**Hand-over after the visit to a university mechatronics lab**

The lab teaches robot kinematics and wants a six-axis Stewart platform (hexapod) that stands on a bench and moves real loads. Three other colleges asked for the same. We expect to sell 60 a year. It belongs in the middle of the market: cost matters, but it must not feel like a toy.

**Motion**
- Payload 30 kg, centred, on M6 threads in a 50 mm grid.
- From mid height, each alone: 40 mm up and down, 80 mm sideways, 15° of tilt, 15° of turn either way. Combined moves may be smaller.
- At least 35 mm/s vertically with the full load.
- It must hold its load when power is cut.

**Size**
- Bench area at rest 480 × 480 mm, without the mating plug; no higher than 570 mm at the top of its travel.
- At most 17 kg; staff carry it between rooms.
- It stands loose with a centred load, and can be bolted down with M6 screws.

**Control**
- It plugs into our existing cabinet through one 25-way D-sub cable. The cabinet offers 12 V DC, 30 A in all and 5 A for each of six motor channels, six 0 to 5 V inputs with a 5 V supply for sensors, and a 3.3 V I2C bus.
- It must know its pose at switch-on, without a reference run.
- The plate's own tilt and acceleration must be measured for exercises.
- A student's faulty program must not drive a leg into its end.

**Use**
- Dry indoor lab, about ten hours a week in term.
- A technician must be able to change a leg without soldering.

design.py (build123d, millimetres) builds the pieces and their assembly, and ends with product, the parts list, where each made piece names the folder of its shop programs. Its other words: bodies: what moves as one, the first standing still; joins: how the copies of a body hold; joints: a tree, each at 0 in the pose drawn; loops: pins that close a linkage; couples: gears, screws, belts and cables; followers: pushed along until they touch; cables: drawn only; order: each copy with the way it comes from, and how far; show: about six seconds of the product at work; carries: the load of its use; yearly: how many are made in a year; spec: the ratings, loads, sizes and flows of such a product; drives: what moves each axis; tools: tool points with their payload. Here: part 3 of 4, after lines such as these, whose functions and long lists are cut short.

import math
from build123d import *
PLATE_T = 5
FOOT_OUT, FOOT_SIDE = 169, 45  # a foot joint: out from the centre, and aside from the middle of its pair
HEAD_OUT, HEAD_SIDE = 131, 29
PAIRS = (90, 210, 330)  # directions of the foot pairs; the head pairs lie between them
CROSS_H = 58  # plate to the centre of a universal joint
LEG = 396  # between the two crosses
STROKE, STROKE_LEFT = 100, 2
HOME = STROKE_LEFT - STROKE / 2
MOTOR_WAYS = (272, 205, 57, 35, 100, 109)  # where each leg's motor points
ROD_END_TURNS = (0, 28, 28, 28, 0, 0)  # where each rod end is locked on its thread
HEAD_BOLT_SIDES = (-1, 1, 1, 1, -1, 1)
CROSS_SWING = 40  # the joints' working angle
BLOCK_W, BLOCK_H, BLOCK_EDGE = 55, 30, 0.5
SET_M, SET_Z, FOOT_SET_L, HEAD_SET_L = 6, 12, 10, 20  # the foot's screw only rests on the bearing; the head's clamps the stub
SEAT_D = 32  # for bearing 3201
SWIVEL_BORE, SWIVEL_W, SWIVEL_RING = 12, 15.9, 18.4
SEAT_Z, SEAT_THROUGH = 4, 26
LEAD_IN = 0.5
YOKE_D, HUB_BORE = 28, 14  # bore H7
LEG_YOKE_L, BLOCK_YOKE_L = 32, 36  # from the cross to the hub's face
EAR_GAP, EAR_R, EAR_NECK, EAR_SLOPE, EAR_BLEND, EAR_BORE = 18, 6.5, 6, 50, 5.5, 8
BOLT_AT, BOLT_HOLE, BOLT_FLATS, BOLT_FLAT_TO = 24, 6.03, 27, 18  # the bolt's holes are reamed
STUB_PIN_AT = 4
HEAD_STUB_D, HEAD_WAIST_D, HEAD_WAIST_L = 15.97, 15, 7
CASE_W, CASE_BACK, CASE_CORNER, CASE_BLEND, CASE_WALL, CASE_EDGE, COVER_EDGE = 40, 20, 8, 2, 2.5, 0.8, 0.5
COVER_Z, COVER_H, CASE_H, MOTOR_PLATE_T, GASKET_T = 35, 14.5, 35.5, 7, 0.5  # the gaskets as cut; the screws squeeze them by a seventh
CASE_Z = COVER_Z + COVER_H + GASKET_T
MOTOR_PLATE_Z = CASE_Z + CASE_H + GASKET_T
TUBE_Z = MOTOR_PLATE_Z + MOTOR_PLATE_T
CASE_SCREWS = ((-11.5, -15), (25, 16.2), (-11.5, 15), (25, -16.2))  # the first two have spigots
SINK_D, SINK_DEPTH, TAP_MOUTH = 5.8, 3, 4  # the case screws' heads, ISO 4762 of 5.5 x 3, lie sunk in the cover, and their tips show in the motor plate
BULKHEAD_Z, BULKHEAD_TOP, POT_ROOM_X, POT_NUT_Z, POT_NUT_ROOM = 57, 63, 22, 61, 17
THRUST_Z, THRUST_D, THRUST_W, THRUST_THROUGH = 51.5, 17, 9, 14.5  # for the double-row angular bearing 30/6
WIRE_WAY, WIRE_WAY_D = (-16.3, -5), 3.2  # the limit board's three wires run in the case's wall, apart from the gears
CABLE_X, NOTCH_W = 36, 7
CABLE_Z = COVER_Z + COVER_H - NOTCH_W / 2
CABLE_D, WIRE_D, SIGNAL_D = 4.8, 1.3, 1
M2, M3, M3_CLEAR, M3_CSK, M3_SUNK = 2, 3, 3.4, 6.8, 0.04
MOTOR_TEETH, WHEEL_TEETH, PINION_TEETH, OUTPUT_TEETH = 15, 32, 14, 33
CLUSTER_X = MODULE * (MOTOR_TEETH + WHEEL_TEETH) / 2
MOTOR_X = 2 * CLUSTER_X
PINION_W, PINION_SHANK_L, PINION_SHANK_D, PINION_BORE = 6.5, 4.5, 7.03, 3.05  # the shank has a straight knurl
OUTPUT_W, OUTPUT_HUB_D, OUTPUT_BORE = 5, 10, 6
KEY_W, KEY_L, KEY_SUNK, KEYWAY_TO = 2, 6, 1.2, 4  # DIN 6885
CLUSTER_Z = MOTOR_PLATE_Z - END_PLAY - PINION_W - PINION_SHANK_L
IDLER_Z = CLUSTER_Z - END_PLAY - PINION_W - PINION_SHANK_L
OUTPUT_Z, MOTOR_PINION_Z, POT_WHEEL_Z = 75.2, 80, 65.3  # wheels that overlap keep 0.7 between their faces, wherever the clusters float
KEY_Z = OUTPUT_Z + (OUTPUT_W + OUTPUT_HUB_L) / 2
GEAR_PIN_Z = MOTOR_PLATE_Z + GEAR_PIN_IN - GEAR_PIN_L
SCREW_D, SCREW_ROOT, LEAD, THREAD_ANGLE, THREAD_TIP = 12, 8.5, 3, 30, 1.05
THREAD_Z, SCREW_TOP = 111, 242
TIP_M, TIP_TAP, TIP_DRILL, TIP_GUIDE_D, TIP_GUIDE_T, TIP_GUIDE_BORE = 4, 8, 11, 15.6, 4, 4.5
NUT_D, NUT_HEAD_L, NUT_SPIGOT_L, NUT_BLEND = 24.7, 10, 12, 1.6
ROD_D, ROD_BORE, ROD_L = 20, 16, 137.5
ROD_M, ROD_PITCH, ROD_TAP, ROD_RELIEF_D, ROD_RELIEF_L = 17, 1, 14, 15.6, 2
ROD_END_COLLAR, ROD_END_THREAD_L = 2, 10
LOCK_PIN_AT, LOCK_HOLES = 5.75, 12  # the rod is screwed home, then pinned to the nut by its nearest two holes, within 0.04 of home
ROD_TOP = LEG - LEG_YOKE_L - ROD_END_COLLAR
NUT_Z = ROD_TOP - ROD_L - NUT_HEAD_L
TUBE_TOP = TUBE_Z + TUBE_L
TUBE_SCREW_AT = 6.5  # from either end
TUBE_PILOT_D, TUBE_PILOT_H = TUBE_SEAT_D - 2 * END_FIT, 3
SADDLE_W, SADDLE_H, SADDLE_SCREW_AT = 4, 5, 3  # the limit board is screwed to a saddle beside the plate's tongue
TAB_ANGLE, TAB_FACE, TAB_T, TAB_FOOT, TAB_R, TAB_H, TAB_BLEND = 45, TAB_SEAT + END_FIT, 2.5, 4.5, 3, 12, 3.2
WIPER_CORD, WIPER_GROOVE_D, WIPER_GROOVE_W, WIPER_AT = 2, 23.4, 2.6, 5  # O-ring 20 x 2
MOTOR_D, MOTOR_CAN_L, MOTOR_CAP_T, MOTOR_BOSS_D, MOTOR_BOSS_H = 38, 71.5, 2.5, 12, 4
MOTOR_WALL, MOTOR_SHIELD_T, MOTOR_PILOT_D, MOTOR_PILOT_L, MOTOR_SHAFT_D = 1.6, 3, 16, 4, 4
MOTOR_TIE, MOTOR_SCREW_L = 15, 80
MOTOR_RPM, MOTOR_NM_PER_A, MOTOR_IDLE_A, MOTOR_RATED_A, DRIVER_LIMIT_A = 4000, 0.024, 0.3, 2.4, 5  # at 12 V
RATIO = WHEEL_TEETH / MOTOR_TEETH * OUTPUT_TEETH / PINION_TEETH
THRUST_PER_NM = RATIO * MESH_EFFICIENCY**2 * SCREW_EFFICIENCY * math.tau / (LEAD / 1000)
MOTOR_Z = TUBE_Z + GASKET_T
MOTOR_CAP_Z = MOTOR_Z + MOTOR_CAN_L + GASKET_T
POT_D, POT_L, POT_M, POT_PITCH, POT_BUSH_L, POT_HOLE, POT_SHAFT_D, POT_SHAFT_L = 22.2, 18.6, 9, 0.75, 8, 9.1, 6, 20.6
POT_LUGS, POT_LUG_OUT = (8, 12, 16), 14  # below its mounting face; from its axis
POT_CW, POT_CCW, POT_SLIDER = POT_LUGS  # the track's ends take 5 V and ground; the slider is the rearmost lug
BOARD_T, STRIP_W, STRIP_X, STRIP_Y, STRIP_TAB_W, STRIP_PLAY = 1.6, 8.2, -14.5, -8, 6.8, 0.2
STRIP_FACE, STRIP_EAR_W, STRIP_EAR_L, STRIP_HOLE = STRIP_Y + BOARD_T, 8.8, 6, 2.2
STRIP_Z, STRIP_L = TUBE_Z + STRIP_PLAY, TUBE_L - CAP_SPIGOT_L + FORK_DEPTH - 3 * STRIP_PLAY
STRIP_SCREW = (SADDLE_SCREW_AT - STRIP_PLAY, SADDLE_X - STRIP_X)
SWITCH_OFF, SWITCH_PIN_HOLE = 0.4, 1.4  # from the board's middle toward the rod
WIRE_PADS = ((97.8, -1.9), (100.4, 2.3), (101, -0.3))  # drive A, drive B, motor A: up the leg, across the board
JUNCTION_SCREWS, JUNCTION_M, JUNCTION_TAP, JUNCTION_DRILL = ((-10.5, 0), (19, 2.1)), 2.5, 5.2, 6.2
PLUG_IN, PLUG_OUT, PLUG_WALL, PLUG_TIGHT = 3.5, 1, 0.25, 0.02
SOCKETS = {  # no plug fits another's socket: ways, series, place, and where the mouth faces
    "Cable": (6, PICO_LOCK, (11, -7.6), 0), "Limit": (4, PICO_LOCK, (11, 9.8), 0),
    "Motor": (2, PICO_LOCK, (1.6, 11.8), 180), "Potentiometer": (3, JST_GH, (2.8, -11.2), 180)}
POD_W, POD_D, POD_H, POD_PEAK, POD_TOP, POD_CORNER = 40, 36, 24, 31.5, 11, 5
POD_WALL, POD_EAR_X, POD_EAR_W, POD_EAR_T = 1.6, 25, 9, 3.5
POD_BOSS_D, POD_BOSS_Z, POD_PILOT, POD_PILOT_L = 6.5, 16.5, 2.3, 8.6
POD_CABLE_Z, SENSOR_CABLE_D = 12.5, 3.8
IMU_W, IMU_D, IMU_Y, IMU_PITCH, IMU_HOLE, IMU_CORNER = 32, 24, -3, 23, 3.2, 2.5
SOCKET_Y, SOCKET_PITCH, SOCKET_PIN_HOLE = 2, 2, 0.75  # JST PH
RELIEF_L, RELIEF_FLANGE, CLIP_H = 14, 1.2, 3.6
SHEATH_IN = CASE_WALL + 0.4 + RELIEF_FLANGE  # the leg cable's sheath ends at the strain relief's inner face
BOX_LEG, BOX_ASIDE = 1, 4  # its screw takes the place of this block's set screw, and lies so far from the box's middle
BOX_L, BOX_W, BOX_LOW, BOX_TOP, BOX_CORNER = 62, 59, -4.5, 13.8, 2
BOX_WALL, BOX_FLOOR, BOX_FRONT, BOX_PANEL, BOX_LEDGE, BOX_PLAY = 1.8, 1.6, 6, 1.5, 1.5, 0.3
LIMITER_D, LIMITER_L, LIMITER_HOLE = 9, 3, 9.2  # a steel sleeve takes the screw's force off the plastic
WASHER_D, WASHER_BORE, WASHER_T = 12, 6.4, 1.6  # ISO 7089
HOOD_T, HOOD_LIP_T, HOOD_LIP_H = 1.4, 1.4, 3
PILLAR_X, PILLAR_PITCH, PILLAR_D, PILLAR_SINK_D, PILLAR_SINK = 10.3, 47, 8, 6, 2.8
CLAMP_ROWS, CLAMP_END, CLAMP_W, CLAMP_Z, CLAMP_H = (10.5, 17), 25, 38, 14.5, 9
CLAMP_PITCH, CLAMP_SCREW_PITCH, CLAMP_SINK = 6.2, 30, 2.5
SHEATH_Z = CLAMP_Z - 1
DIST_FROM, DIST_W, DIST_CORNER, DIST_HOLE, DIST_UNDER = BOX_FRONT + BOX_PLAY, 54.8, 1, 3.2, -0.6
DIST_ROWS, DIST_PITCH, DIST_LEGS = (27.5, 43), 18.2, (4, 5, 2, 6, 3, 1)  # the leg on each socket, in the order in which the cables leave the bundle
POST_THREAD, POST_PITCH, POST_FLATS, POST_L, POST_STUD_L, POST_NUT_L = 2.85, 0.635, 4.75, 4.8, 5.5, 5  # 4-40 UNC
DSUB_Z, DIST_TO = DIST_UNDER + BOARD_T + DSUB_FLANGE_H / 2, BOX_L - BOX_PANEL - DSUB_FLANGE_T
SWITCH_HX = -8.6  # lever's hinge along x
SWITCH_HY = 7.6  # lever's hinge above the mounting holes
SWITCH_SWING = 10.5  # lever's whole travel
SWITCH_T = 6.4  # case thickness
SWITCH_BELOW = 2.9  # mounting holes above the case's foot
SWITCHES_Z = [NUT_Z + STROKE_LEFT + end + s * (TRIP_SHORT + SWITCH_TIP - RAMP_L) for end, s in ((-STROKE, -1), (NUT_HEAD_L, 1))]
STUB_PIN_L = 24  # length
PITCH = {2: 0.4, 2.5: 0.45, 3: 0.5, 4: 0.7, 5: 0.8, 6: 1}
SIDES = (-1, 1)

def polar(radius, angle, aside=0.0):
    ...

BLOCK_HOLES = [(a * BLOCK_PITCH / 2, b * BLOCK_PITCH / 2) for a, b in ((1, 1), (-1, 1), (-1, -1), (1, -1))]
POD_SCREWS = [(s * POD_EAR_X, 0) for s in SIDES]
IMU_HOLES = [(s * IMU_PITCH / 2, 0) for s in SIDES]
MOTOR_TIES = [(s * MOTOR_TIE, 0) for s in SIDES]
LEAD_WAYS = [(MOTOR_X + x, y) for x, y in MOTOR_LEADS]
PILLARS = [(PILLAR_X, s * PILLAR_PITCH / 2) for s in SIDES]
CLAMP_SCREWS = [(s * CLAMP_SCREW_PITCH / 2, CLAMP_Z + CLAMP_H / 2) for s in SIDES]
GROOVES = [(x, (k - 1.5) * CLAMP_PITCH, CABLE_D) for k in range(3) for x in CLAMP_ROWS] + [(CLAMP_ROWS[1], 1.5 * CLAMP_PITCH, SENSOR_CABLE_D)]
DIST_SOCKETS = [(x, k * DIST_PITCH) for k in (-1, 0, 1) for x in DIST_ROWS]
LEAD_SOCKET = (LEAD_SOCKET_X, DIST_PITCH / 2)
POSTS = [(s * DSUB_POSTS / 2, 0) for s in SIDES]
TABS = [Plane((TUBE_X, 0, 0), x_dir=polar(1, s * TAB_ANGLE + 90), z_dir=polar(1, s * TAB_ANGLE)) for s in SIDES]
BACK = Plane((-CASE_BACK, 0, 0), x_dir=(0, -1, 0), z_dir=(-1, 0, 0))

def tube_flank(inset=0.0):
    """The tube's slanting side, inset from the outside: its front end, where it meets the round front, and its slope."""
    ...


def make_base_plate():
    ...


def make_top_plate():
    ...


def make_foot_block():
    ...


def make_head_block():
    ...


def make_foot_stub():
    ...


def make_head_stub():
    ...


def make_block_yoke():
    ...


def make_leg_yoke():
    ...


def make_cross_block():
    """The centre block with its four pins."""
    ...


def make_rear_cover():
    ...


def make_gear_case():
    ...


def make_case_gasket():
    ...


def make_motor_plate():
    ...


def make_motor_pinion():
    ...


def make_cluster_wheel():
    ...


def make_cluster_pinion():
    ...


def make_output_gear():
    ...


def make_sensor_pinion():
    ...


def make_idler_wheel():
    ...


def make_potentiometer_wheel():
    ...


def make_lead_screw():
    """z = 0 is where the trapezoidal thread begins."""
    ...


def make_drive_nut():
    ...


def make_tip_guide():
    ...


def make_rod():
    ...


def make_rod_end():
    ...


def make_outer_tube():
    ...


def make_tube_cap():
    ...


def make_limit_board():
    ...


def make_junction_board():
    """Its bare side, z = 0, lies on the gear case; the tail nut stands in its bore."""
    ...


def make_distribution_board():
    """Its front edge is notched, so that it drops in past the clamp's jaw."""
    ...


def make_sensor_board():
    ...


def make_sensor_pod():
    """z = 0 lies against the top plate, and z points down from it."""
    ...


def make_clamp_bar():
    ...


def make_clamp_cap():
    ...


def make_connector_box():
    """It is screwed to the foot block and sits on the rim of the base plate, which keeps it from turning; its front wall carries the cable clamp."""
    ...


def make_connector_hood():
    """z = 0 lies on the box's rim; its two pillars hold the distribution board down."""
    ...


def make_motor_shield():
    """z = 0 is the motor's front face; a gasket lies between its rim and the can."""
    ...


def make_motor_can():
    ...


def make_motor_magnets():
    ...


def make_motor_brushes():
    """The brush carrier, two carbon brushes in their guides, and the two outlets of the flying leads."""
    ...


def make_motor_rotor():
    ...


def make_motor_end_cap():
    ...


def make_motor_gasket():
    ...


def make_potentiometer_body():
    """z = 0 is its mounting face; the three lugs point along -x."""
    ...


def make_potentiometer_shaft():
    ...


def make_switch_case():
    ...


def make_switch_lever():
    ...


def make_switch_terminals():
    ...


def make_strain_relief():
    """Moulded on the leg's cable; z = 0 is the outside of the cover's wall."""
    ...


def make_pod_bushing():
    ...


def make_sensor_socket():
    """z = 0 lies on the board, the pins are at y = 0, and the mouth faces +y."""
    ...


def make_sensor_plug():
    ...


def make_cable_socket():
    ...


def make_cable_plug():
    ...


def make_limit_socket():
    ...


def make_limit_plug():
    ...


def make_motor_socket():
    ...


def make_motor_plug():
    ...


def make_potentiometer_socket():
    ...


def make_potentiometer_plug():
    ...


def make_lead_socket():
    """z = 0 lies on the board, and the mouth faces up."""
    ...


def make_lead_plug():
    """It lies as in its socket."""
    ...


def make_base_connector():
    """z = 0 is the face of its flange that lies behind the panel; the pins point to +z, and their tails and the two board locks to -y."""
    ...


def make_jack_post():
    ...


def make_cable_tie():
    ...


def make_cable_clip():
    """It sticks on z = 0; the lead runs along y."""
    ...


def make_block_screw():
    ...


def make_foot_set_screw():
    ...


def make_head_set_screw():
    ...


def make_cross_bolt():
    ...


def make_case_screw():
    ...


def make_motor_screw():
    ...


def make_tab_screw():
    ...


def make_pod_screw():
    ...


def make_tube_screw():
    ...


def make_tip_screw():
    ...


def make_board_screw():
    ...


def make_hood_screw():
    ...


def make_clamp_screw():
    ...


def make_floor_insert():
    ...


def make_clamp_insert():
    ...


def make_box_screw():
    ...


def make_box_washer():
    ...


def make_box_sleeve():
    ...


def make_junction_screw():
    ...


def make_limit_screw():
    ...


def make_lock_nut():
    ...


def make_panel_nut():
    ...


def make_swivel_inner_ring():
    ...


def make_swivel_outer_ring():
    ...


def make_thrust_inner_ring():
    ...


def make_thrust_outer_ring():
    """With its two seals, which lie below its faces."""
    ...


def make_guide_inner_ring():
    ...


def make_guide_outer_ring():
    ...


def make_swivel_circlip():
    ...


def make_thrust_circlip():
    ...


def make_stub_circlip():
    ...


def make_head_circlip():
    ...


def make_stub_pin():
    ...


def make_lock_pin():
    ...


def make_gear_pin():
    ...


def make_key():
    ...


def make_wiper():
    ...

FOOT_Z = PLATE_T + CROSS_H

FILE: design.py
HEAD_Z = FOOT_Z + math.sqrt(LEG**2 - math.dist(polar(FOOT_OUT, 0, FOOT_SIDE), polar(HEAD_OUT, 60, -HEAD_SIDE)) ** 2)
TOP_Z = HEAD_Z + CROSS_H
FLIP = Rot(180, 0, 0)
FEET = [Rot(0, 0, a) * Pos(FOOT_OUT, s * FOOT_SIDE, PLATE_T) for a in PAIRS for s in SIDES]
HEADS = [Rot(0, 0, a + 60 * s) * Pos(HEAD_OUT, -s * HEAD_SIDE, TOP_Z) * FLIP for a in PAIRS for s in SIDES]
LEGS, LEG_YOKES, BLOCK_YOKES, CROSSES = [], [], [], []
for foot, head, motor_way, turn in zip(FEET, HEADS, MOTOR_WAYS, ROD_END_TURNS):
    low, high = (foot * Pos(0, 0, CROSS_H)).position, (head * Pos(0, 0, CROSS_H)).position
    LEGS.append(Plane(low, x_dir=(high - low).cross(Vector(polar(1, motor_way))).cross(high - low), z_dir=high - low).location)
    for end, upright in ((Rot(0, 180, 0), Vector(0, 0, 1)), (Pos(0, 0, LEG) * Rot(0, 0, turn), Vector(0, 0, -1))):
        fork = LEGS[-1] * end
        across = fork.y_axis.direction  # the leg yoke's pins and bolt
        level = across.cross(Vector(0, 0, 1)).normalized()  # the block yoke's pins
        LEG_YOKES.append(fork)
        BLOCK_YOKES.append(Plane(fork.position, x_dir=level.cross(upright), z_dir=upright).location)
        CROSSES.append(Plane(fork.position, x_dir=level, z_dir=level.cross(across)).location)
FOOT_YOKES, HEAD_YOKES = BLOCK_YOKES[::2], BLOCK_YOKES[1::2]
BOLTS = [place * Pos(0, 0, -BOLT_AT) * Rot(-90 * side, 0, 0) for place, side in zip(LEG_YOKES, (s for head in HEAD_BOLT_SIDES for s in (1, head)))]
MOTORS = [leg * Pos(MOTOR_X, 0, MOTOR_Z) for leg in LEGS]
POTS = [leg * Pos(MOTOR_X, 0, BULKHEAD_Z) for leg in LEGS]
STRIPS = [leg * Plane((STRIP_X, STRIP_Y, STRIP_Z), x_dir=(0, 0, 1), z_dir=(0, 1, 0)).location for leg in LEGS]
SWITCHES = [strip * Pos(z - STRIP_Z, SWITCH_OFF, BOARD_T + SWITCH_BELOW) * Rot(0, 0, turn) * Pos(0, SWITCH_T / 2) * Rot(90, 0, 0)
            for strip in STRIPS for z, turn in zip(SWITCHES_Z, (0, 180))]
JUNCTION = Pos(0, 0, CASE_Z) * FLIP  # on a leg, as are its sockets
SOCKET_AT = {name: JUNCTION * Pos(*at, BOARD_T) * Rot(0, 0, facing) for name, (_, _, at, facing) in SOCKETS.items()}
SET_FEET = [foot for k, foot in enumerate(FEET) if k != BOX_LEG]
BOX = FEET[BOX_LEG] * Pos(BLOCK_W / 2, BOX_ASIDE, 0)
BOX_BOLT = BOX * Pos(0, -BOX_ASIDE, SET_Z) * Rot(0, 90, 0)
DIST = BOX * Pos(0, 0, DIST_UNDER)
LEG_SOCKETS = [DIST * Pos(*DIST_SOCKETS[DIST_LEGS.index(n)], BOARD_T) * Rot(0, 0, 180) for n in range(1, 7)]
LEAD_AT = DIST * Pos(*LEAD_SOCKET, BOARD_T)
DSUB = BOX * Plane.YZ.offset(BOX_L - BOX_PANEL).location * Pos(0, DSUB_Z)
POD = Pos(0, 0, TOP_Z) * Rot(0, 180, 0)
IMU = POD * Pos(0, IMU_Y, POD_BOSS_Z) * Rot(0, 180, 0)
TIE = Pos(0, 72, 94) * Rot(-115, 0, 0) * Rot(0, 0, 180)
BUNDLE = Plane((-14, 183, 59), x_dir=(-1, -0.9, 0), z_dir=(-0.9, 1, 0)).location  # the cables pass behind the second foot's yoke
CLIPS = [LEGS[1] * Plane((x, -y, z), x_dir=(1, -slope, 0), z_dir=(-slope, -1, 0)).location
         for x, y, z, slope in ((-9, tube_flank()[0][1] - (tube_flank()[0][0] + 9) * tube_flank()[1], 225, tube_flank()[1]), (-4, CASE_W / 2, 68, 0))]
CLIPS.append(Pos(-50, 118, TOP_Z) * Rot(0, 0, 35) * Rot(0, 180, 0))


def on_legs(*places):
    return [leg * place for leg in LEGS for place in places]


def copies(piece, places):
    return [place * piece for place in places]


if __name__ == "__main__":
    assembly = Compound(children=[
        Pos(0, 0, 0) * make_base_plate(),  # Base plate-1
        Pos(0, 0, TOP_Z) * make_top_plate(),  # Top plate-1
        *copies(make_foot_block(), FEET),  # Foot block
        *copies(make_head_block(), HEADS),  # Head block
        *copies(make_block_screw(), [at * Pos(x, y, -PLATE_T) * FLIP for pair in zip(FEET, HEADS) for at in pair for x, y in BLOCK_HOLES]),  # Block screw
        *copies(make_foot_set_screw(), [at * Pos(SEAT_D / 2 + FOOT_SET_L, 0, SET_Z) * Rot(0, 90, 0) for at in SET_FEET]),  # Foot set screw
        *copies(make_head_set_screw(), [at * Pos(HEAD_WAIST_D / 2 + HEAD_SET_L, 0, SET_Z) * Rot(0, 90, 0) for at in HEADS]),  # Head set screw
        *copies(make_swivel_outer_ring(), [at * Pos(0, 0, SEAT_Z) for at in FEET]),  # Swivel outer ring
        *copies(make_swivel_inner_ring(), [at * Pos(0, 0, SEAT_Z) for at in FEET]),  # Swivel inner ring
        *copies(make_swivel_circlip(), [at * Pos(0, 0, SEAT_Z + SWIVEL_W) for at in FEET]),  # Swivel circlip
        *copies(make_stub_circlip(), [at * Pos(0, 0, SEAT_Z) * FLIP for at in FEET]),  # Stub circlip
        *copies(make_head_circlip(), [at * Pos(0, 0, SEAT_Z) * FLIP for at in HEADS]),  # Head circlip
        *copies(make_foot_stub(), [at * Pos(0, 0, -BLOCK_YOKE_L) for at in FOOT_YOKES]),  # Foot stub
        *copies(make_head_stub(), [at * Pos(0, 0, -BLOCK_YOKE_L) for at in HEAD_YOKES]),  # Head stub
        *copies(make_stub_pin(), [at * Pos(0, -STUB_PIN_L / 2, STUB_PIN_AT - BLOCK_YOKE_L) * Rot(90, 0, 0) for at in BLOCK_YOKES]),  # Stub pin
        *copies(make_block_yoke(), BLOCK_YOKES),  # Block yoke
        *copies(make_leg_yoke(), LEG_YOKES),  # Leg yoke
        *copies(make_cross_block(), CROSSES),  # Cross block
        *copies(make_cross_bolt(), [at * Pos(0, 0, BOLT_FLATS / 2) for at in BOLTS]),  # Cross bolt
        *copies(make_lock_nut(), [at * FLIP * Pos(0, 0, BOLT_FLATS / 2) for at in BOLTS]),  # Cross nut
        *copies(make_rear_cover(), on_legs(Pos(0, 0, COVER_Z))),  # Rear cover
        *copies(make_gear_case(), on_legs(Pos(0, 0, CASE_Z))),  # Gear case
        *copies(make_motor_plate(), on_legs(Pos(0, 0, MOTOR_PLATE_Z))),  # Motor plate
        *copies(make_case_gasket(), on_legs(Pos(0, 0, CASE_Z - GASKET_T), Pos(0, 0, MOTOR_PLATE_Z - GASKET_T))),  # Case gasket

        *copies(make_case_screw(), on_legs(*[Pos(x, y, COVER_Z + SINK_DEPTH) * FLIP for x, y in CASE_SCREWS])),  # Case screw
        *copies(make_strain_relief(), on_legs(Pos(CABLE_X, CASE_W / 2, CABLE_Z) * Rot(-90, 0, 0))),  # Strain relief
        *copies(make_motor_shield(), MOTORS),  # Motor shield
        *copies(make_motor_can(), [at * Pos(0, 0, MOTOR_SHIELD_T) for at in MOTORS]),  # Motor can
        *copies(make_motor_magnets(), MOTORS),  # Motor magnets
        *copies(make_motor_brushes(), MOTORS),  # Motor brushes
        *copies(make_motor_rotor(), MOTORS),  # Motor rotor
        *copies(make_motor_end_cap(), on_legs(Pos(MOTOR_X, 0, MOTOR_CAP_Z))),  # Motor end cap
        *copies(make_motor_gasket(), on_legs(*[Pos(MOTOR_X, 0, z - GASKET_T) for z in (MOTOR_Z, MOTOR_Z + MOTOR_SHIELD_T, MOTOR_CAP_Z)])),  # Motor gasket
        *copies(make_motor_screw(), on_legs(*[Pos(MOTOR_X + x, y, MOTOR_CAP_Z + MOTOR_CAP_T) for x, y in MOTOR_TIES])),  # Motor screw
        *copies(make_motor_pinion(), on_legs(Pos(MOTOR_X, 0, MOTOR_PINION_Z))),  # Motor pinion
        *copies(make_gear_pin(), on_legs(Pos(CLUSTER_X, 0, GEAR_PIN_Z))),  # Gear pin
        *copies(make_cluster_pinion(), on_legs(Pos(CLUSTER_X, 0, CLUSTER_Z) * Rot(0, 0, 180 / PINION_TEETH), Pos(CLUSTER_X, 0, IDLER_Z))),  # Cluster pinion
        *copies(make_cluster_wheel(), on_legs(Pos(CLUSTER_X, 0, CLUSTER_Z + PINION_W))),  # Cluster wheel
        *copies(make_idler_wheel(), on_legs(Pos(CLUSTER_X, 0, IDLER_Z + PINION_W) * Rot(0, 0, 180 / WHEEL_TEETH))),  # Idler wheel
        *copies(make_output_gear(), on_legs(Pos(0, 0, OUTPUT_Z))),  # Output gear
        *copies(make_key(), on_legs(Pos(OUTPUT_BORE / 2 - KEY_SUNK, 0, KEY_Z) * Rot(0, 90, 0))),  # Key
        *copies(make_sensor_pinion(), on_legs(Pos(0, 0, OUTPUT_Z) * FLIP)),  # Sensor pinion
        *copies(make_potentiometer_wheel(), on_legs(Pos(MOTOR_X, 0, POT_WHEEL_Z))),  # Potentiometer wheel
        *copies(make_potentiometer_body(), POTS),  # Potentiometer body
        *copies(make_potentiometer_shaft(), POTS),  # Potentiometer shaft
        *copies(make_panel_nut(), on_legs(Pos(MOTOR_X, 0, POT_NUT_Z))),  # Panel nut
        *copies(make_thrust_outer_ring(), on_legs(Pos(0, 0, THRUST_Z))),  # Thrust outer ring
        *copies(make_thrust_inner_ring(), on_legs(Pos(0, 0, THRUST_Z))),  # Thrust inner ring
        *copies(make_thrust_circlip(), on_legs(Pos(0, 0, THRUST_Z + THRUST_W))),  # Thrust circlip
        *copies(make_guide_outer_ring(), on_legs(Pos(0, 0, MOTOR_PLATE_Z))),  # Guide outer ring
        *copies(make_guide_inner_ring(), on_legs(Pos(0, 0, MOTOR_PLATE_Z))),  # Guide inner ring
        *copies(make_lead_screw(), on_legs(Pos(0, 0, THREAD_Z))),  # Lead screw
        *copies(make_lock_nut(), on_legs(Pos(0, 0, THRUST_Z) * FLIP)),  # Tail nut
        *copies(make_tip_guide(), on_legs(Pos(0, 0, SCREW_TOP))),  # Tip guide
        *copies(make_tip_screw(), on_legs(Pos(0, 0, SCREW_TOP + TIP_GUIDE_T))),  # Tip screw
        *copies(make_drive_nut(), on_legs(Pos(0, 0, NUT_Z))),  # Drive nut
        *copies(make_rod(), on_legs(Pos(0, 0, ROD_TOP - ROD_L))),  # Rod
        *copies(make_lock_pin(), on_legs(*[Pos(0, s * ROD_D / 2, ROD_TOP - ROD_L + LOCK_PIN_AT) * Rot(-90 * s, 0, 0) for s in SIDES])),  # Lock pin
        *copies(make_rod_end(), [at * Pos(0, 0, ROD_TOP - LEG) for at in LEG_YOKES[1::2]]),  # Rod end
        *copies(make_outer_tube(), on_legs(Pos(0, 0, TUBE_Z))),  # Outer tube
        *copies(make_tube_cap(), on_legs(Pos(0, 0, TUBE_TOP))),  # Tube cap
        *copies(make_wiper(), on_legs(Pos(0, 0, TUBE_TOP + WIPER_AT))),  # Wiper
        *copies(make_tube_screw(), on_legs(*[BACK.location * Pos(0, z, -M3_SUNK) for z in (TUBE_Z + TUBE_SCREW_AT, TUBE_TOP - TUBE_SCREW_AT)])),  # Tube screw
        *copies(make_tab_screw(), on_legs(*[tab.location * Pos(0, TUBE_Z + TUBE_SCREW_AT, TAB_FACE + TAB_T) for tab in TABS])),  # Tab screw
        *copies(make_limit_board(), STRIPS),  # Limit board
        *copies(make_limit_screw(), [strip * Pos(*STRIP_SCREW) * FLIP for strip in STRIPS]),  # Limit screw
        *copies(make_switch_case(), SWITCHES),  # Switch case
        *copies(make_switch_terminals(), SWITCHES),  # Switch terminals
        *copies(make_switch_lever(), SWITCHES),  # Switch lever
        *copies(make_junction_board(), on_legs(JUNCTION)),  # Junction board
        *copies(make_junction_screw(), on_legs(*[JUNCTION * Pos(x, y, BOARD_T) for x, y in JUNCTION_SCREWS])),  # Junction screw
        *copies(make_cable_socket(), on_legs(SOCKET_AT["Cable"]) + LEG_SOCKETS),  # Cable socket
        *copies(make_cable_plug(), on_legs(SOCKET_AT["Cable"]) + LEG_SOCKETS),  # Cable plug
        *copies(make_limit_socket(), on_legs(SOCKET_AT["Limit"])),  # Limit socket
        *copies(make_limit_plug(), on_legs(SOCKET_AT["Limit"])),  # Limit plug
        *copies(make_motor_socket(), on_legs(SOCKET_AT["Motor"])),  # Motor socket
        *copies(make_motor_plug(), on_legs(SOCKET_AT["Motor"])),  # Motor plug
        *copies(make_potentiometer_socket(), on_legs(SOCKET_AT["Potentiometer"])),  # Potentiometer socket
        *copies(make_potentiometer_plug(), on_legs(SOCKET_AT["Potentiometer"])),  # Potentiometer plug
        POD * make_sensor_pod(),  # Sensor pod-1
        *copies(make_pod_screw(), [POD * Pos(x, y, POD_EAR_T) for x, y in POD_SCREWS]),  # Pod screw
        POD * Pos(0, POD_D / 2, POD_CABLE_Z) * Rot(-90, 0, 0) * make_pod_bushing(),  # Pod bushing-1
        IMU * make_sensor_board(),  # Sensor board-1
        *copies(make_board_screw(), [IMU * Pos(x, y, BOARD_T) for x, y in IMU_HOLES]),  # Board screw
        IMU * Pos(0, SOCKET_Y, BOARD_T) * make_sensor_socket(),  # Sensor socket-1
        IMU * Pos(0, SOCKET_Y, BOARD_T) * make_sensor_plug(),  # Sensor plug-1
        *copies(make_cable_clip(), CLIPS),  # Cable clip
        TIE * make_cable_tie(),  # Cable tie-1
        BOX * make_connector_box(),  # Connector box-1
        *copies(make_floor_insert(), [DIST * Pos(x, y) for x, y in PILLARS]),  # Floor insert
        *copies(make_clamp_insert(), [BOX * Pos(CLAMP_ROWS[0], y, z) * Rot(0, 90, 0) for y, z in CLAMP_SCREWS]),  # Clamp insert
        BOX_BOLT * make_box_sleeve(),  # Box sleeve-1
        BOX_BOLT * Pos(0, 0, LIMITER_L) * make_box_washer(),  # Box washer-1
        BOX_BOLT * Pos(0, 0, LIMITER_L + WASHER_T) * make_box_screw(),  # Box screw-1
        BOX * make_clamp_bar(),  # Clamp bar-1
        BOX * make_clamp_cap(),  # Clamp cap-1
        *copies(make_clamp_screw(), [BOX * Pos(CLAMP_END - CLAMP_SINK, y, z) * Rot(0, 90, 0) for y, z in CLAMP_SCREWS]),  # Clamp screw
        BOX * Pos(0, 0, BOX_TOP) * make_connector_hood(),  # Connector hood-1
        *copies(make_hood_screw(), [BOX * Pos(x, y, BOX_TOP + HOOD_T - PILLAR_SINK) for x, y in PILLARS]),  # Hood screw
        DIST * make_distribution_board(),  # Distribution board-1
        LEAD_AT * make_lead_socket(),  # Lead socket-1
        LEAD_AT * make_lead_plug(),  # Lead plug-1
        DSUB * make_base_connector(),  # Base connector-1
        *copies(make_jack_post(), [DSUB * Pos(x, y, BOX_PANEL) for x, y in POSTS]),  # Jack post
    ])


# ---------------------------------------------------------------- the product
ALUMINIUM, RED, SILVER = "aluminium 6061-T6", "#b5341f anodised aluminium", "#c9cacc anodised aluminium"
MADE = {  # material and finish
    "Base plate": (ALUMINIUM, "#b9bbb4 anodised aluminium"), "Top plate": (ALUMINIUM, "#b9bbb4 anodised aluminium"),
    "Foot block": (ALUMINIUM, RED), "Head block": (ALUMINIUM, RED),
    "Foot stub": ("steel C45", "blackened steel"), "Head stub": ("steel C45", "blackened steel"),
    "Rear cover": (ALUMINIUM, SILVER), "Gear case": (ALUMINIUM, SILVER), "Motor plate": (ALUMINIUM, SILVER), "Case gasket": ("card", "#a8483a card"),
    "Motor pinion": ("acetal (POM)", "white plastic"), "Cluster pinion": ("phosphor bronze", "bronze"), "Cluster wheel": ("steel C45", "steel"),
    "Output gear": ("steel C45", "steel"), "Sensor pinion": ("brass C360", "brass"),
    "Idler wheel": ("acetal (POM)", "white plastic"), "Potentiometer wheel": ("acetal (POM)", "white plastic"),
    "Lead screw": ("free-cutting steel 11SMnPb30", "steel"), "Drive nut": ("acetal (POM)", "white plastic"), "Tip guide": ("acetal (POM)", "white plastic"),
    "Rod": (ALUMINIUM, "#e4e5e7 anodised aluminium"), "Rod end": (ALUMINIUM, "#e4e5e7 anodised aluminium"),
    "Outer tube": ("aluminium 6063-T6", "#d5d7d6 anodised aluminium"), "Tube cap": ("acetal (POM)", "black plastic"),
    "Limit board": ("FR4", "green plastic"), "Sensor board": ("FR4", "green plastic"), "Sensor pod": ("PA12", "black plastic"),
    "Junction board": ("FR4", "green plastic"), "Connector box": ("PA12", "black plastic"), "Connector hood": ("PA12", "black plastic"),
    "Distribution board": ("FR4", "green plastic"), "Clamp bar": ("PA12", "black plastic"), "Clamp cap": ("PA12", "black plastic"),
}
STANDARD = {
    "Block screw": "ISO10642 M5x20", "Foot set screw": "ISO4026 M6x10", "Head set screw": "ISO4026 M6x20", "Cross bolt": "ISO4762 M6x35",
    "Cross nut": "ISO7040 M6", "Tail nut": "ISO7040 M6", "Tab screw": "ISO7045 M3x8", "Junction screw": "ISO7045 M2.5x6", "Box screw": "ISO7380 M6x14",
    "Pod screw": "ISO7045 M3x8", "Tube screw": "ISO10642 M3x8", "Tip screw": "ISO7380 M4x10", "Board screw": "TAPPING 2.9x9.5", "Gear pin": "ISO2338 3x30",
    "Case screw": "ISO4762 M3x55", "Limit screw": "ISO7045 M2x6", "Hood screw": "ISO7045 M3x16", "Clamp screw": "ISO7045 M3x20", "Box washer": "ISO7089 M6",
    "Floor insert": "INSERT M3x3", "Clamp insert": "INSERT M3x6", "Guide outer ring": "BEARING 698", "Guide inner ring": "BEARING 698", "Wiper": "ORING 20x2",
}
MOTOR = "brushed DC motor 38 mm, 12 V 21 W, 4000 rpm, 0.05 N m at 2.4 A, 4 mm D shaft, flying leads, self-resetting thermal cut-out 100 C"
POT = "ten-turn potentiometer 22 mm, 10k linear, M9 x 0.75 bush, 6 mm D shaft"
SWITCH = "subminiature microswitch with lever, 20 x 10, 5 A, PCB pins clipped to 2.4"
SWIVEL = "double-row angular contact ball bearing 3201-2RS, 12 x 32 x 15.9"
THRUST = "double-row angular contact ball bearing 30/6-2RS, 6 x 17 x 9, C0 1.4 kN"
JOINT = "single universal joint 14 x 28 x 68, plain bearings, nickel-plated steel, hubs cross-drilled"
UNITS = {  # name as sold, material, finish, grams
    "Motor shield": (MOTOR, "zinc", "#c9cacc paint", 20), "Motor can": (MOTOR, "steel", "#c9cacc paint", 97),
    "Motor magnets": (MOTOR, "ferrite", "dark grey ferrite", 66),
    "Motor brushes": (MOTOR, "pbt", "black plastic", 5), "Motor rotor": (MOTOR, "steel and copper", "copper", 140),
    "Motor end cap": (MOTOR, "aluminium", "#c9cacc paint", 12), "Motor gasket": (MOTOR, "card", "#a8483a card", 0.1),
    "Potentiometer body": (POT, "pbt", "blue plastic", 16), "Potentiometer shaft": (POT, "brass", "nickel", 3),
    "Switch case": (SWITCH, "pbt", "black plastic", 1.3), "Switch lever": (SWITCH, "stainless steel 301", "stainless steel", 0.15),
    "Switch terminals": (SWITCH, "brass", "silver-plated", 0.04),
    "Block yoke": (JOINT, "alloy steel 42CrMo4", "nickel", 93), "Leg yoke": (JOINT, "alloy steel 42CrMo4", "nickel", 76),
    "Cross block": (JOINT, "alloy steel 42CrMo4", "nickel", 37),
    "Swivel outer ring": (SWIVEL, "bearing steel", "dark grey steel", 36), "Swivel inner ring": (SWIVEL, "bearing steel", "steel", 15),
    "Thrust outer ring": (THRUST, "bearing steel", "steel", 7), "Thrust inner ring": (THRUST, "bearing steel", "steel", 3),
    "Swivel circlip": ("bore circlip DIN 472 32 x 1.2, groove 33.7 x 1.3", "spring steel", "blackened spring steel", 2.3),
    "Thrust circlip": ("bore circlip DIN 472 17 x 1, groove 17.8 x 1.1", "spring steel", "blackened spring steel", 0.7),
    "Stub circlip": ("shaft circlip DIN 471 12 x 1, groove 11.5 x 1.1", "spring steel", "blackened spring steel", 0.5),
    "Head circlip": ("shaft circlip DIN 471 16 x 1, groove 15.2 x 1.1", "spring steel", "blackened spring steel", 0.7),
    "Motor screw": ("motor through bolt with pan head, M3 thread, 80 long", "stainless steel 304", "stainless steel", 4.2),
    "Stub pin": ("slotted spring pin ISO 8752 4 x 24, heavy duty, 11.24 kN", "spring steel", "oiled spring steel", 1.411),
    "Key": ("parallel key DIN6885 A 2 x 2 x 6, steel C45", "steel C45", "steel", 0.2),
    "Panel nut": ("thin panel nut M9x0.75, hexagon 11, 2 thick, brass", "brass", "nickel", 0.7),
    "Strain relief": ("moulded strain relief grommet for a 4.8 mm cable", "TPE", "black rubber", 0.8),
    "Pod bushing": ("strain relief bushing, hole 8 x 7.3, round cord 3.8", "pa6", "black plastic", 0.54),
    "Sensor socket": ("JST PH socket S4B-PH-K, 4 pins, 2 A", "pa66", "white plastic", 0.3),
    "Sensor plug": ("JST PH plug PHR-4, 4 contacts, 2 A", "pa66", "white plastic", 0.2),
    "Cable clip": ("self-adhesive cable clip for a 4 mm lead", "pa66", "natural white nylon", 0.3),
    "Cable tie": ("cable tie 3.6 x 140, nylon, 180 N", "pa66", "black nylon", 0.7),
    "Cable socket": ("Pico-Lock 2.0 socket 205338-0006, 6 pins, 5.5 A", "pa66", "black plastic", 0.4),
    "Cable plug": ("Pico-Lock 2.0 plug, 6 crimp contacts, 5.5 A", "pa66", "black plastic", 0.2),
    "Limit socket": ("Pico-Lock 2.0 socket 205338-0004, 4 pins, 6 A", "pa66", "black plastic", 0.3),
    "Limit plug": ("Pico-Lock 2.0 plug, 4 crimp contacts, 6 A", "pa66", "black plastic", 0.15),
    "Motor socket": ("Pico-Lock 2.0 socket 205338-0002, 2 pins, 6.5 A", "pa66", "black plastic", 0.2),
    "Motor plug": ("Pico-Lock 2.0 plug, 2 crimp contacts, 6.5 A", "pa66", "black plastic", 0.1),
    "Potentiometer socket": ("JST GH socket SM03B-GHS-TB, 3 pins, 1 A", "pa66", "white plastic", 0.15),
    "Potentiometer plug": ("JST GH plug GHR-03V-S, 3 contacts, 1 A", "pa66", "white plastic", 0.1),
    "Lead socket": ("JST GH socket BM04B-GHS-TBT, 4 pins, 1 A", "pa66", "white plastic", 0.2),
    "Lead plug": ("JST GH plug GHR-04V-S, 4 contacts, 1 A", "pa66", "white plastic", 0.1),
    "Base connector": ("D-sub panel connector, angled for a circuit board, 25 machined pins, 7.5 A each, 4-40 clinch nuts", "pbt and steel", "tin-plated steel", 16),
    "Box sleeve": ("compression limiter for M6, 6.6 x 9 x 3, steel", "mild steel", "zinc steel", 0.7),
    "Jack post": ("D-sub jack post 4-40 UNC, hexagon 4.75", "brass", "nickel", 0.8),
    "Lock pin": ("grooved pin 2 x 3, round head, steel, ISO 8746", "mild steel", "zinc steel", 0.13),
}
PIECES = {name: {"folder": name.lower().replace(" ", "_"), "material": material, "finish": finish} for name, (material, finish) in MADE.items()}
PIECES |= {name: {"bought": sold} for name, sold in STANDARD.items()}
PIECES |= {name: {"bought": sold, "material": material, "finish": finish, "grams": grams} for name, (sold, material, finish, grams) in UNITS.items()}
for name in ("Cross bolt", "Cross nut", "Foot set screw", "Head set screw", "Tab screw", "Tube screw", "Block screw", "Box screw", "Case screw"):
    PIECES[name]["finish"] = "stainless steel"
for name in ("Swivel circlip", "Thrust circlip", "Stub circlip", "Head circlip", "Cable tie"):
    PIECES[name]["flexible"] = True


def thread(male, d, pitch, z0, z1, x=0):
    return {"male": male, "d": d, "pitch": pitch, "from": [x, 0, z0], "to": [x, 0, z1]}


PIECES["Motor screw"]["threads"] = [thread(True, M3, PITCH[M3], 0, -MOTOR_SCREW_L)]
PIECES["Potentiometer body"]["threads"] = [thread(True, POT_M, POT_PITCH, 0, POT_BUSH_L)]
PIECES["Panel nut"]["threads"] = [thread(False, POT_M, POT_PITCH, 0, 2)]
PIECES["Jack post"]["threads"] = [thread(True, POST_THREAD, POST_PITCH, 0, -POST_STUD_L)]
PIECES["Base connector"]["threads"] = [thread(False, POST_THREAD, POST_PITCH, 0, -POST_NUT_L, x) for x, _ in POSTS]
PIECES["Rod"]["threads"] = [thread(False, ROD_M, ROD_PITCH, 0, ROD_TAP), thread(False, ROD_M, ROD_PITCH, ROD_L - ROD_TAP, ROD_L)]
PIECES["Rod end"]["threads"] = [thread(True, ROD_M, ROD_PITCH, -ROD_END_THREAD_L, -ROD_RELIEF_L)]
PIECES["Drive nut"]["threads"] = [thread(True, ROD_M, ROD_PITCH, NUT_HEAD_L + ROD_RELIEF_L, NUT_HEAD_L + NUT_SPIGOT_L)]

PER_LEG = {"Block screw": 8, "Case screw": 4, "Motor gasket": 3} | dict.fromkeys(
    ("Stub pin", "Block yoke", "Leg yoke", "Cross block", "Cross bolt", "Cross nut", "Case gasket", "Motor screw", "Cluster pinion",
     "Tube screw", "Tab screw", "Switch case", "Switch terminals", "Switch lever", "Junction screw", "Lock pin"), 2)
SOCKET_PIECES, PLUG_PIECES = ([f"{name} {half}" for name in SOCKETS] for half in ("socket", "plug"))


def point(place, x=0, y=0, z=0):
    return [round(v, 5) for v in (place * Pos(x, y, z)).position]


def way(place, x=0, y=0, z=0):
    return [round(v, 7) for v in ((place * Pos(x, y, z)).position - place.position).normalized()]


def put(names, source=None, travel=0, **more):
    return {"put": names} | ({"from": source, "travel": travel} if source else {}) | more


def contact(name, pin, out, socket=None):
    """Where a wire meets this pin of a plug, on a leg or in the socket given, and its heading, out of the plug (1) or into it (-1)."""
    ways, (pitch, _, _, mouth, height), *_ = SOCKETS[name]
    socket = socket or SOCKET_AT[name]
    return point(socket, mouth + PLUG_OUT, (pin - (ways + 1) / 2) * pitch, height / 2), way(socket, x=out)


def in_box(at, heading=(0, 0, -1)):
    return ["base", point(BOX, *at), way(BOX, *heading)]

class Leg:
    """One of the six legs: its copies, bodies, joints, wiring and order of assembly."""

    def __init__(self, index):
        self.i, self.n, self.frame = index, index + 1, LEGS[index]
        self.up, self.down = way(self.frame, z=1), way(self.frame, z=-1)

    def one(self, piece, k=0):
        return f"{piece}-{self.i * PER_LEG.get(piece, 1) + k + 1}"

    def some(self, piece, *ks):
        return [self.one(piece, k) for k in ks]

    def all(self, *pieces):
        return [self.one(piece, k) for piece in pieces for k in range(PER_LEG.get(piece, 1))]

    def on_platform(self):
        return [*self.all("Head block", "Head set screw", "Head stub", "Head circlip"), *self.some("Block screw", 4, 5, 6, 7),
                self.one("Stub pin", 1), self.one("Block yoke", 1)]

    def bodies(self):
        bodies = {
            "swivel": [*self.all("Foot stub", "Swivel inner ring", "Stub circlip"), self.one("Stub pin"), self.one("Block yoke")],
            "foot cross": [self.one("Cross block")],
            "actuator": [self.one("Leg yoke"), self.one("Cross bolt"), self.one("Cross nut"), *self.all(
                "Rear cover", "Gear case", "Motor plate", "Case gasket", "Case screw", "Strain relief", "Motor shield", "Motor can", "Motor magnets", "Motor brushes",
                "Motor end cap", "Motor gasket", "Motor screw", "Gear pin", "Potentiometer body", "Panel nut", "Thrust outer ring", "Thrust circlip",
                "Guide outer ring", "Outer tube", "Tube cap", "Wiper", "Tube screw", "Tab screw", "Limit board", "Limit screw", "Switch case",
                "Switch terminals", "Junction board", "Junction screw", *SOCKET_PIECES, *PLUG_PIECES), *self.clips()],
            "rod": [*self.all("Drive nut", "Rod", "Lock pin", "Rod end"), self.one("Leg yoke", 1), self.one("Cross bolt", 1), self.one("Cross nut", 1)],
            "head cross": [self.one("Cross block", 1)],
            "screw": self.all("Lead screw", "Output gear", "Key", "Sensor pinion", "Thrust inner ring", "Guide inner ring", "Tail nut", "Tip guide", "Tip screw"),
            "cluster": [self.one("Cluster pinion"), self.one("Cluster wheel")],
            "rotor": self.all("Motor rotor", "Motor pinion"),
            "idler": [self.one("Cluster pinion", 1), self.one("Idler wheel")],
            "wiper shaft": self.all("Potentiometer shaft", "Potentiometer wheel"),
            "lower lever": [self.one("Switch lever")],
            "upper lever": [self.one("Switch lever", 1)],
        }
        return {f"{name} {self.n}": names for name, names in bodies.items()}

    def clips(self):
        return ["Cable clip-1", "Cable clip-2"] if self.n == 2 else []

    def joins(self):
        one = self.one
        joins = [[one("Swivel outer ring"), one("Foot block"), "press"], [one("Swivel inner ring"), one("Foot stub"), "press"],
                 [one("Swivel circlip"), one("Foot block"), "snap"], [one("Stub circlip"), one("Foot stub"), "snap"],
                 [one("Thrust circlip"), one("Gear case"), "snap"], [one("Head circlip"), one("Head stub"), "snap"],
                 [one("Guide outer ring"), one("Motor plate"), "glue"],  # medium-strength retaining compound, so that the bearing can be drawn again
                 [one("Thrust outer ring"), one("Gear case"), "press"], [one("Guide inner ring"), one("Lead screw"), "press"],
                 [one("Gear pin"), one("Motor plate"), "press"], [one("Motor pinion"), one("Motor rotor"), "press"],
                 [one("Cluster wheel"), one("Cluster pinion"), "press"], [one("Idler wheel"), one("Cluster pinion", 1), "press"],
                 [one("Potentiometer wheel"), one("Potentiometer shaft"), "press"],
                 [one("Rod end"), one("Rod"), "glue"], [one("Tip screw"), one("Lead screw"), "glue"]]  # thread locker, as on the panel nut and all screws in metal
        joins += [[pin, one("Rod"), "press"] for pin in self.all("Lock pin")]
        joins += [[switch, one("Limit board"), "solder"] for switch in self.all("Switch terminals")]
        joins += [[socket, one("Junction board"), "solder"] for socket in self.all(*SOCKET_PIECES)]
        joins += [[one(plug), one(socket), "press"] for plug, socket in zip(PLUG_PIECES, SOCKET_PIECES)]  # held by their locks
        joins += [[clip, one(piece), "glue"] for clip, piece in zip(self.clips(), ("Outer tube", "Gear case"))]
        return joins + [[one("Stub pin", end), one("Block yoke", end), "press"] for end in (0, 1)]

    def hinge(self, name, on, moves, at, axis, **more):
        on, moves = (body if body in ("base", "platform") else f"{body} {self.n}" for body in (on, moves))
        return {"name": f"{name} {self.n}", "type": "hinge", "on": on, "moves": moves, "at": at, "axis": axis} | more

    def joints(self):
        foot, head, leg = CROSSES[2 * self.i], CROSSES[2 * self.i + 1], self.frame
        upright, along = Vector(0, 0, 1), Vector(self.up)

        def pin(name, on, moves, cross, axis, first, second):
            """A pin of a cross; it is straight where the first direction meets the second."""
            lean = first.get_signed_angle(second, Vector(axis))
            # The range is the working angle; the yokes meet only past 45 degrees
            return self.hinge(name, on, moves, point(cross), axis, range=[round(s * CROSS_SWING - lean) for s in SIDES])

        others = {f"leg {n}": HOME for n in range(1, 7) if n != self.n}  # the workspace lets one leg run alone only with the others near mid stroke
        joints = [self.hinge("foot swivel", "base", "swivel", point(foot), [0, 0, 1]),
                  pin("foot roll", "swivel", "foot cross", foot, way(foot, x=1), upright, foot.z_axis.direction),
                  pin("foot pitch", "foot cross", "actuator", foot, way(foot, y=1), foot.z_axis.direction, along),
                  self.hinge("leg", "actuator", "rod", point(leg, z=TUBE_TOP), self.up, type="slide", range=[STROKE_LEFT - STROKE, STROKE_LEFT], after=others),
                  pin("head pitch", "rod", "head cross", head, way(head, y=1), along, head.z_axis.direction)]
        if self.n == 1:
            joints.append(pin("head roll", "head cross", "platform", head, way(head, x=1), head.z_axis.direction, upright))
        joints += [self.hinge(name, "actuator", name, point(leg, x, 0, z), self.up) for name, x, z in (
            ("screw", 0, THRUST_Z + THRUST_W / 2), ("cluster", CLUSTER_X, CLUSTER_Z + PINION_W), ("rotor", MOTOR_X, MOTOR_Z),
            ("idler", CLUSTER_X, IDLER_Z + PINION_W), ("wiper shaft", MOTOR_X, POT_NUT_Z))]
        joints += [self.hinge(name, "actuator", name, point(switch, SWITCH_HX, SWITCH_HY, SWITCH_T / 2), way(switch, z=-1), range=[0, SWITCH_SWING])
                   for name, switch in zip(("lower lever", "upper lever"), SWITCHES[2 * self.i:])]
        return joints

    def loops(self):
        """The two pins of the head cross that run in the platform's yoke."""
        head = CROSSES[2 * self.i + 1]
        return [{"between": [f"head cross {self.n}", "platform"], "at": point(head, s * (EAR_GAP + YOKE_D) / 4), "axis": way(head, x=1)} for s in SIDES]

    def couples(self):
        one = self.one
        stages = (("screw", "leg", -360 / LEAD, one("Lead screw"), one("Drive nut")),
                  ("cluster", "screw", -OUTPUT_TEETH / PINION_TEETH, one("Cluster pinion"), one("Output gear")),
                  ("rotor", "cluster", -WHEEL_TEETH / MOTOR_TEETH, one("Motor pinion"), one("Cluster wheel")),
                  ("idler", "screw", -MOTOR_TEETH / WHEEL_TEETH, one("Idler wheel"), one("Sensor pinion")),
                  ("wiper shaft", "idler", -PINION_TEETH / OUTPUT_TEETH, one("Potentiometer wheel"), one("Cluster pinion", 1)))
        return [{"follows": f"{follows} {self.n}", "drive": f"{drive} {self.n}", "ratio": ratio, "between": list(pair)} for follows, drive, ratio, *pair in stages]

    def followers(self):
        return [{"joint": f"{name} lever {self.n}", "between": [self.one("Switch lever", k), self.one("Drive nut")], "toward": -1} for k, name in enumerate(("lower", "upper"))]

    def drive(self):
        rated, peak = (math.floor(MOTOR_NM_PER_A * (amps - MOTOR_IDLE_A) * THRUST_PER_NM) for amps in (MOTOR_RATED_A, DRIVER_LIMIT_A))
        return {"joint": f"leg {self.n}", "by": self.all("Motor can", "Motor rotor"), "rated": rated, "peak": peak, "speed": round(MOTOR_RPM / 60 / RATIO * LEAD)}

    def universal_joint(self, end):
        fork = BLOCK_YOKES[2 * self.i + end]
        return [put([self.one(piece, end) for piece in ("Block yoke", "Cross block", "Leg yoke")]),
                put([self.one(("Foot stub", "Head stub")[end])], way(fork, z=-1), 20), put([self.one("Stub pin", end)], way(fork, y=1), 30)]

    def groups(self):
        """What is built aside, on the bench."""
        one, every, n, up, down, leg = self.one, self.all, self.n, self.up, self.down, self.frame
        above, below, behind = [0, 0, 1], [0, 0, -1], way(leg, x=-1)
        groups = {
            "foot joint": self.universal_joint(0),
            "head joint": self.universal_joint(1),
            "foot": [put(every("Foot block")), put(every("Swivel outer ring", "Swivel inner ring"), above, 30), put(every("Swivel circlip"), above, 15),
                     put([f"@foot joint {n}"], above, 35), put(every("Stub circlip"), below, 10)],
            "motor": [put(every("Motor shield", "Motor can", "Motor magnets", "Motor brushes", "Motor rotor", "Motor end cap", "Motor gasket")),
                      put(every("Motor pinion"), down, 10)],
            # The steel wheel closes the bronze pinion's bore as it is pressed on, so the pair is then reamed to PINION_BORE again.
            "cluster": [put([one("Cluster pinion")]), put(every("Cluster wheel"), up, 8)],
            "idler": [put([one("Cluster pinion", 1)]), put(every("Idler wheel"), up, 8)],
            "case": [put(every("Gear case")), put(every("Thrust outer ring", "Thrust inner ring"), up, 40), put(every("Thrust circlip"), up, 35),
                     put(every("Potentiometer body", "Potentiometer shaft"), down, 25), put(every("Panel nut"), up, 30), put(every("Potentiometer wheel"), up, 25)],
            "junction": [put(every("Junction board")), put(every(*SOCKET_PIECES), down, 4)],
            "limit strip": [put(every("Limit board")), *[put([one(f"Switch {part}", k) for part in ("case", "terminals", "lever")], way(leg, y=1), 6) for k in (0, 1)]],
            "cap": [put(every("Tube cap")), put(every("Wiper"), up, 10)],
            "cover": [put(every("Rear cover")), put(every("Strain relief"), up, 12)],
            "actuator": [
                put(every("Motor plate")), put(every("Guide outer ring", "Guide inner ring"), down, 12), put(every("Gear pin"), down, 8),
                put([f"@motor {n}"], up, 30), put(every("Motor screw"), up, 85), put(every("Lead screw"), up, 65),
                put(every("Key"), way(leg, x=1), 6), put([f"@cluster {n}"], down, 30), put(every("Output gear"), down, 45), put(every("Sensor pinion"), down, 35),
                put([f"@idler {n}"], down, 35), put([one("Case gasket", 1)], down, 45),
                # The gears are greased, and the motor's leads threaded down their ways as the case goes on.
                put([f"@case {n}"], down, 45), put(every("Tail nut"), down, 12), put([f"@junction {n}"], down, 12), put(every("Junction screw"), down, 12),
                # Phasing: the greased screw, still without its nut, is turned by hand until the potentiometer reads POT_PRESET, and is held there.
                # The nut is run on until the tip stands out by NUT_PRESET, its key toward the motor; the nearest turn is right within 0.1 turn of the potentiometer.
                put(every("Drive nut"), up, 30, lead=LEAD, at=point(leg)), put(every("Tip guide"), up, 5), put(every("Tip screw"), up, 12), put(every("Rod"), up, 25),
                *[put([name], way(leg, y=s), 5) for name, s in zip(every("Lock pin"), SIDES)],
                # The limit board's wires go down their way and it is screwed to its saddle; the tube's slots slide down over its edge and over the nut's fin.
                put([f"@limit strip {n}"], behind, 15), put(every("Limit screw"), way(leg, y=-1), 8),
                put(every("Outer tube"), up, 275), put([one("Tube screw")], behind, 10),
                *[put([one("Tab screw", k)], way(leg * tab.location, z=1), 10) for k, tab in enumerate(TABS)],
                put([f"@cap {n}"], up, 125), put([one("Tube screw", 1)], behind, 10), put(every("Rod end"), up, 12),
                # The crimped contacts are clicked into their plugs, which go in while the board lies open.
                put([one("Case gasket")], down, 15), *[put(every(f"{name} plug"), way(leg * at, x=1), PLUG_IN + LEAD_IN) for name, at in SOCKET_AT.items()],
                # Before the cover goes on, the leg creeps to both ends at 1 A: each switch must stop it, with the slider within 0.1 V of 0.84 and 4.16 V.
                put([f"@cover {n}"], down, 15), put(every("Case screw"), down, 60)],
            "leg": [put([f"@actuator {n}"]), put([f"@foot {n}"], down, 20), *self.bolted(0), put([f"@head joint {n}"], up, 20), *self.bolted(1),
                    put(every("Head block"), above, 32), put(every("Head circlip"), above, 10), put(every("Head set screw"), way(HEADS[self.i], x=1), 22)],
        }
        return [{"group": f"{name} {n}", "steps": steps} for name, steps in groups.items()]

    def bolted(self, end):
        bolt = BOLTS[2 * self.i + end]
        return [put([self.one("Cross bolt", end)], way(bolt, z=1), 38), put([self.one("Cross nut", end)], way(bolt, z=-1), 12)]

    def wire(self, d, colour, *spots):
        """A wire inside the actuator, through (x, y, z) and headings."""
        return {"d": d, "finish": f"{colour} plastic", "through": [[f"actuator {self.n}", point(self.frame, *at), way(self.frame, *heading)] for at, heading in spots]}

    def wiring(self):
        """Every wire in the actuator ends in a plug on the junction board, and lies on the cover's floor where it passes the tail nut."""
        rise, fall, rearward, forward, wires = (0, 0, 1), (0, 0, -1), (-1, 0, 0), (1, 0, 0), []
        floor = COVER_Z + CASE_WALL + 1
        for pin, d, colour, x, z in ((6, WIRE_D, "red", 0.8, -1), (5, WIRE_D, "black", 0.8, 0.6), (3, SIGNAL_D, "white", -0.8, -1.2),
                                     (2, SIGNAL_D, "yellow", -0.8, 0), (1, SIGNAL_D, "blue", -0.8, 1.2)):
            wires.append(self.wire(d, colour, ((CABLE_X + x, CASE_W / 2 - SHEATH_IN, CABLE_Z + z), (0, -1, 0)), ((29.5 + x, 11 - x, CABLE_Z + z), (-1, -0.5, 0)),
                                   contact("Cable", pin, -1)))
        for pin, colour, (z, across), angle in zip((1, 3, 4), ("red", "black", "orange"), WIRE_PADS, (240, 0, 120)):
            plug, inward = contact("Limit", pin, -1)
            x, y = (a + b for a, b in zip(WIRE_WAY, polar(0.6 * WIRE_D, angle)))
            over = [((x + 0.9, y, z - 1), (-1, 0, -0.7))] if z > TUBE_Z + SADDLE_H else []  # two wires pass over the saddle
            wires.append(self.wire(WIRE_D, colour, ((STRIP_X + across, STRIP_FACE, z), (0, 1, 0)), *over, ((x, y, TUBE_Z + TUBE_PILOT_H), fall),
                                   ((x, y, TUBE_Z - 1), fall), ((x, y, CASE_Z - 4), fall), ((x + 8, (y + plug[1]) / 2, floor), (1, -0.2, 0)),
                                   ((plug[0], plug[1], floor), forward), ((plug[0] + 4.5, plug[1], (floor + plug[2]) / 2), rise), (plug, inward)))
        for pin, colour, (x, y), z in zip((1, 2), ("orange", "black"), LEAD_WAYS, (floor + 1.5, floor + 3)):
            plug, inward = contact("Motor", pin, -1)
            wires.append(self.wire(WIRE_D, colour, ((x, y, MOTOR_Z), fall), ((x, y, CASE_Z - 2), fall), ((MOTOR_X, -14, z), rearward), ((20, -8.8, z), rearward),
                                   ((plug[0] + 1, plug[1], z - 1), rearward), ((plug[0] - 3.6, plug[1] + 0.6, (z + plug[2]) / 2), rise), (plug, inward)))
        for pin, colour, below in zip((1, 2, 3), ("white", "yellow", "blue"), (POT_CW, POT_SLIDER, POT_CCW)):
            (plug, inward), z = contact("Potentiometer", pin, -1), BULKHEAD_Z - below
            wires.append(self.wire(SIGNAL_D, colour, ((MOTOR_X - POT_LUG_OUT + 1, 0.3, z), (-0.5, 0.4, -0.8)), ((14, plug[1] - 2, floor + 1), (-1, 0.4, 0)),
                                   ((plug[0], plug[1], floor + 1), rearward), ((plug[0] - 3.4, plug[1], (floor + plug[2]) / 2), rise), (plug, inward)))
        return wires

    def cable(self, k):
        """From the strain relief, in a loop over the base, through the tie to the box's clamp; then its cores, to their plug on the distribution board."""
        x, y = polar(CABLE_D + 0.1, 60 * k)
        out = [[f"actuator {self.n}", point(self.frame, CABLE_X, CASE_W / 2 + along, CABLE_Z), way(self.frame, y=1)] for along in (-SHEATH_IN, RELIEF_L)]
        loop = [["base", list(at), list(Vector(heading).normalized())] for at, heading in CABLE_LOOPS[self.i]]
        place = DIST_LEGS.index(self.n)
        row, aside, _ = GROOVES[place]
        sheath = {"d": CABLE_D, "finish": "black rubber", "through": [
            *out, *loop, ["base", point(TIE, x, y, -6), way(TIE, z=1)], ["base", point(TIE, x, y, 6), way(TIE, z=1)],
            ["base", point(BUNDLE, x, y), way(BUNDLE, z=1)], in_box((row, aside, CLAMP_Z + CLAMP_H + 1)), in_box((row, aside, SHEATH_Z))]}
        cores = []
        for pin, d, colour, angle in ((6, WIRE_D, "red", 270), (5, WIRE_D, "black", 342), (3, SIGNAL_D, "white", 54), (2, SIGNAL_D, "yellow", 126), (1, SIGNAL_D, "blue", 198)):
            u, v = polar(WIRE_D, angle)
            (at, heading), spread = CORE_WAYS[place], (3.5 - pin) * WIRE_D
            between = Vector(at) + Vector(0, 0, 1).cross(Vector(heading)).normalized() * spread
            cores.append({"d": d, "finish": f"{colour} plastic", "through": [
                in_box((row + u, aside + v, SHEATH_Z)), in_box(between, heading), ["base", *contact("Cable", pin, -1, LEG_SOCKETS[self.i])]]})
        return [sheath, *cores]


CORE_WAYS = (  # in the box, each leg's five cores lie side by side on their way to its socket
    ((14.5, -14, 4), (1, -1, -0.9)), ((28, -14, 5), (1, -0.5, 0.1)), ((14.5, -2, 4.5), (1, 0.2, -0.9)),
    ((27.5, -1, 5), (1, -0.1, 0)), ((12.5, 14.5, 8), (1, 1.1, -0.4)), ((27, 13, 5), (1, 0.4, 0.2)))
CABLE_LOOPS = (  # between leg and tie each cable is at least 35 longer than the workspace asks
    [((111, 102, 88), (0.05, -1, -0.2)), ((88, 42, 73), (-0.6, -0.8, -0.25)), ((58, 5, 60), (-1, -0.3, 0)), ((25, 5, 84), (-0.6, 0.25, 0.75))],
    [((-57, 54, 105), (0.6, -0.85, 0.1)), ((-20, 41, 99), (0.9, 0.4, -0.05))],
    [((-182, 43, 95), (0.45, 0.9, -0.1)), ((-66, 30, 77), (0.85, -0.4, -0.3)), ((-29, 0, 67), (1, -0.15, 0.05)), ((-4, 12, 86), (0.2, 0.7, 0.7))],
    [((-116, -30, 78), (0.5, 0.35, -0.45)), ((-63, -14, 93), (1, -0.4, 0.5)), ((-26, 10, 101), (0.15, 0.9, -0.2))],
    [((41, -96, 122), (-0.6, 0.1, 0.95)), ((21, -82, 133), (-0.4, 0.7, -0.05))],
    [((83, -22, 99), (-1, 0, -0.1)), ((40, -18, 91), (-1, 0.2, -0.1)), ((6, 6, 86), (-0.4, 0.9, 0.1))],
)
SENSOR_LOOP = (  # between leg and box the sensor's lead has as much slack
    ((-57, 205, 105), (0, 1, -0.2)), ((-57, 248, 78), (0, 0, -1)), ((-58, 230, 54), (0, -1, -0.4)))
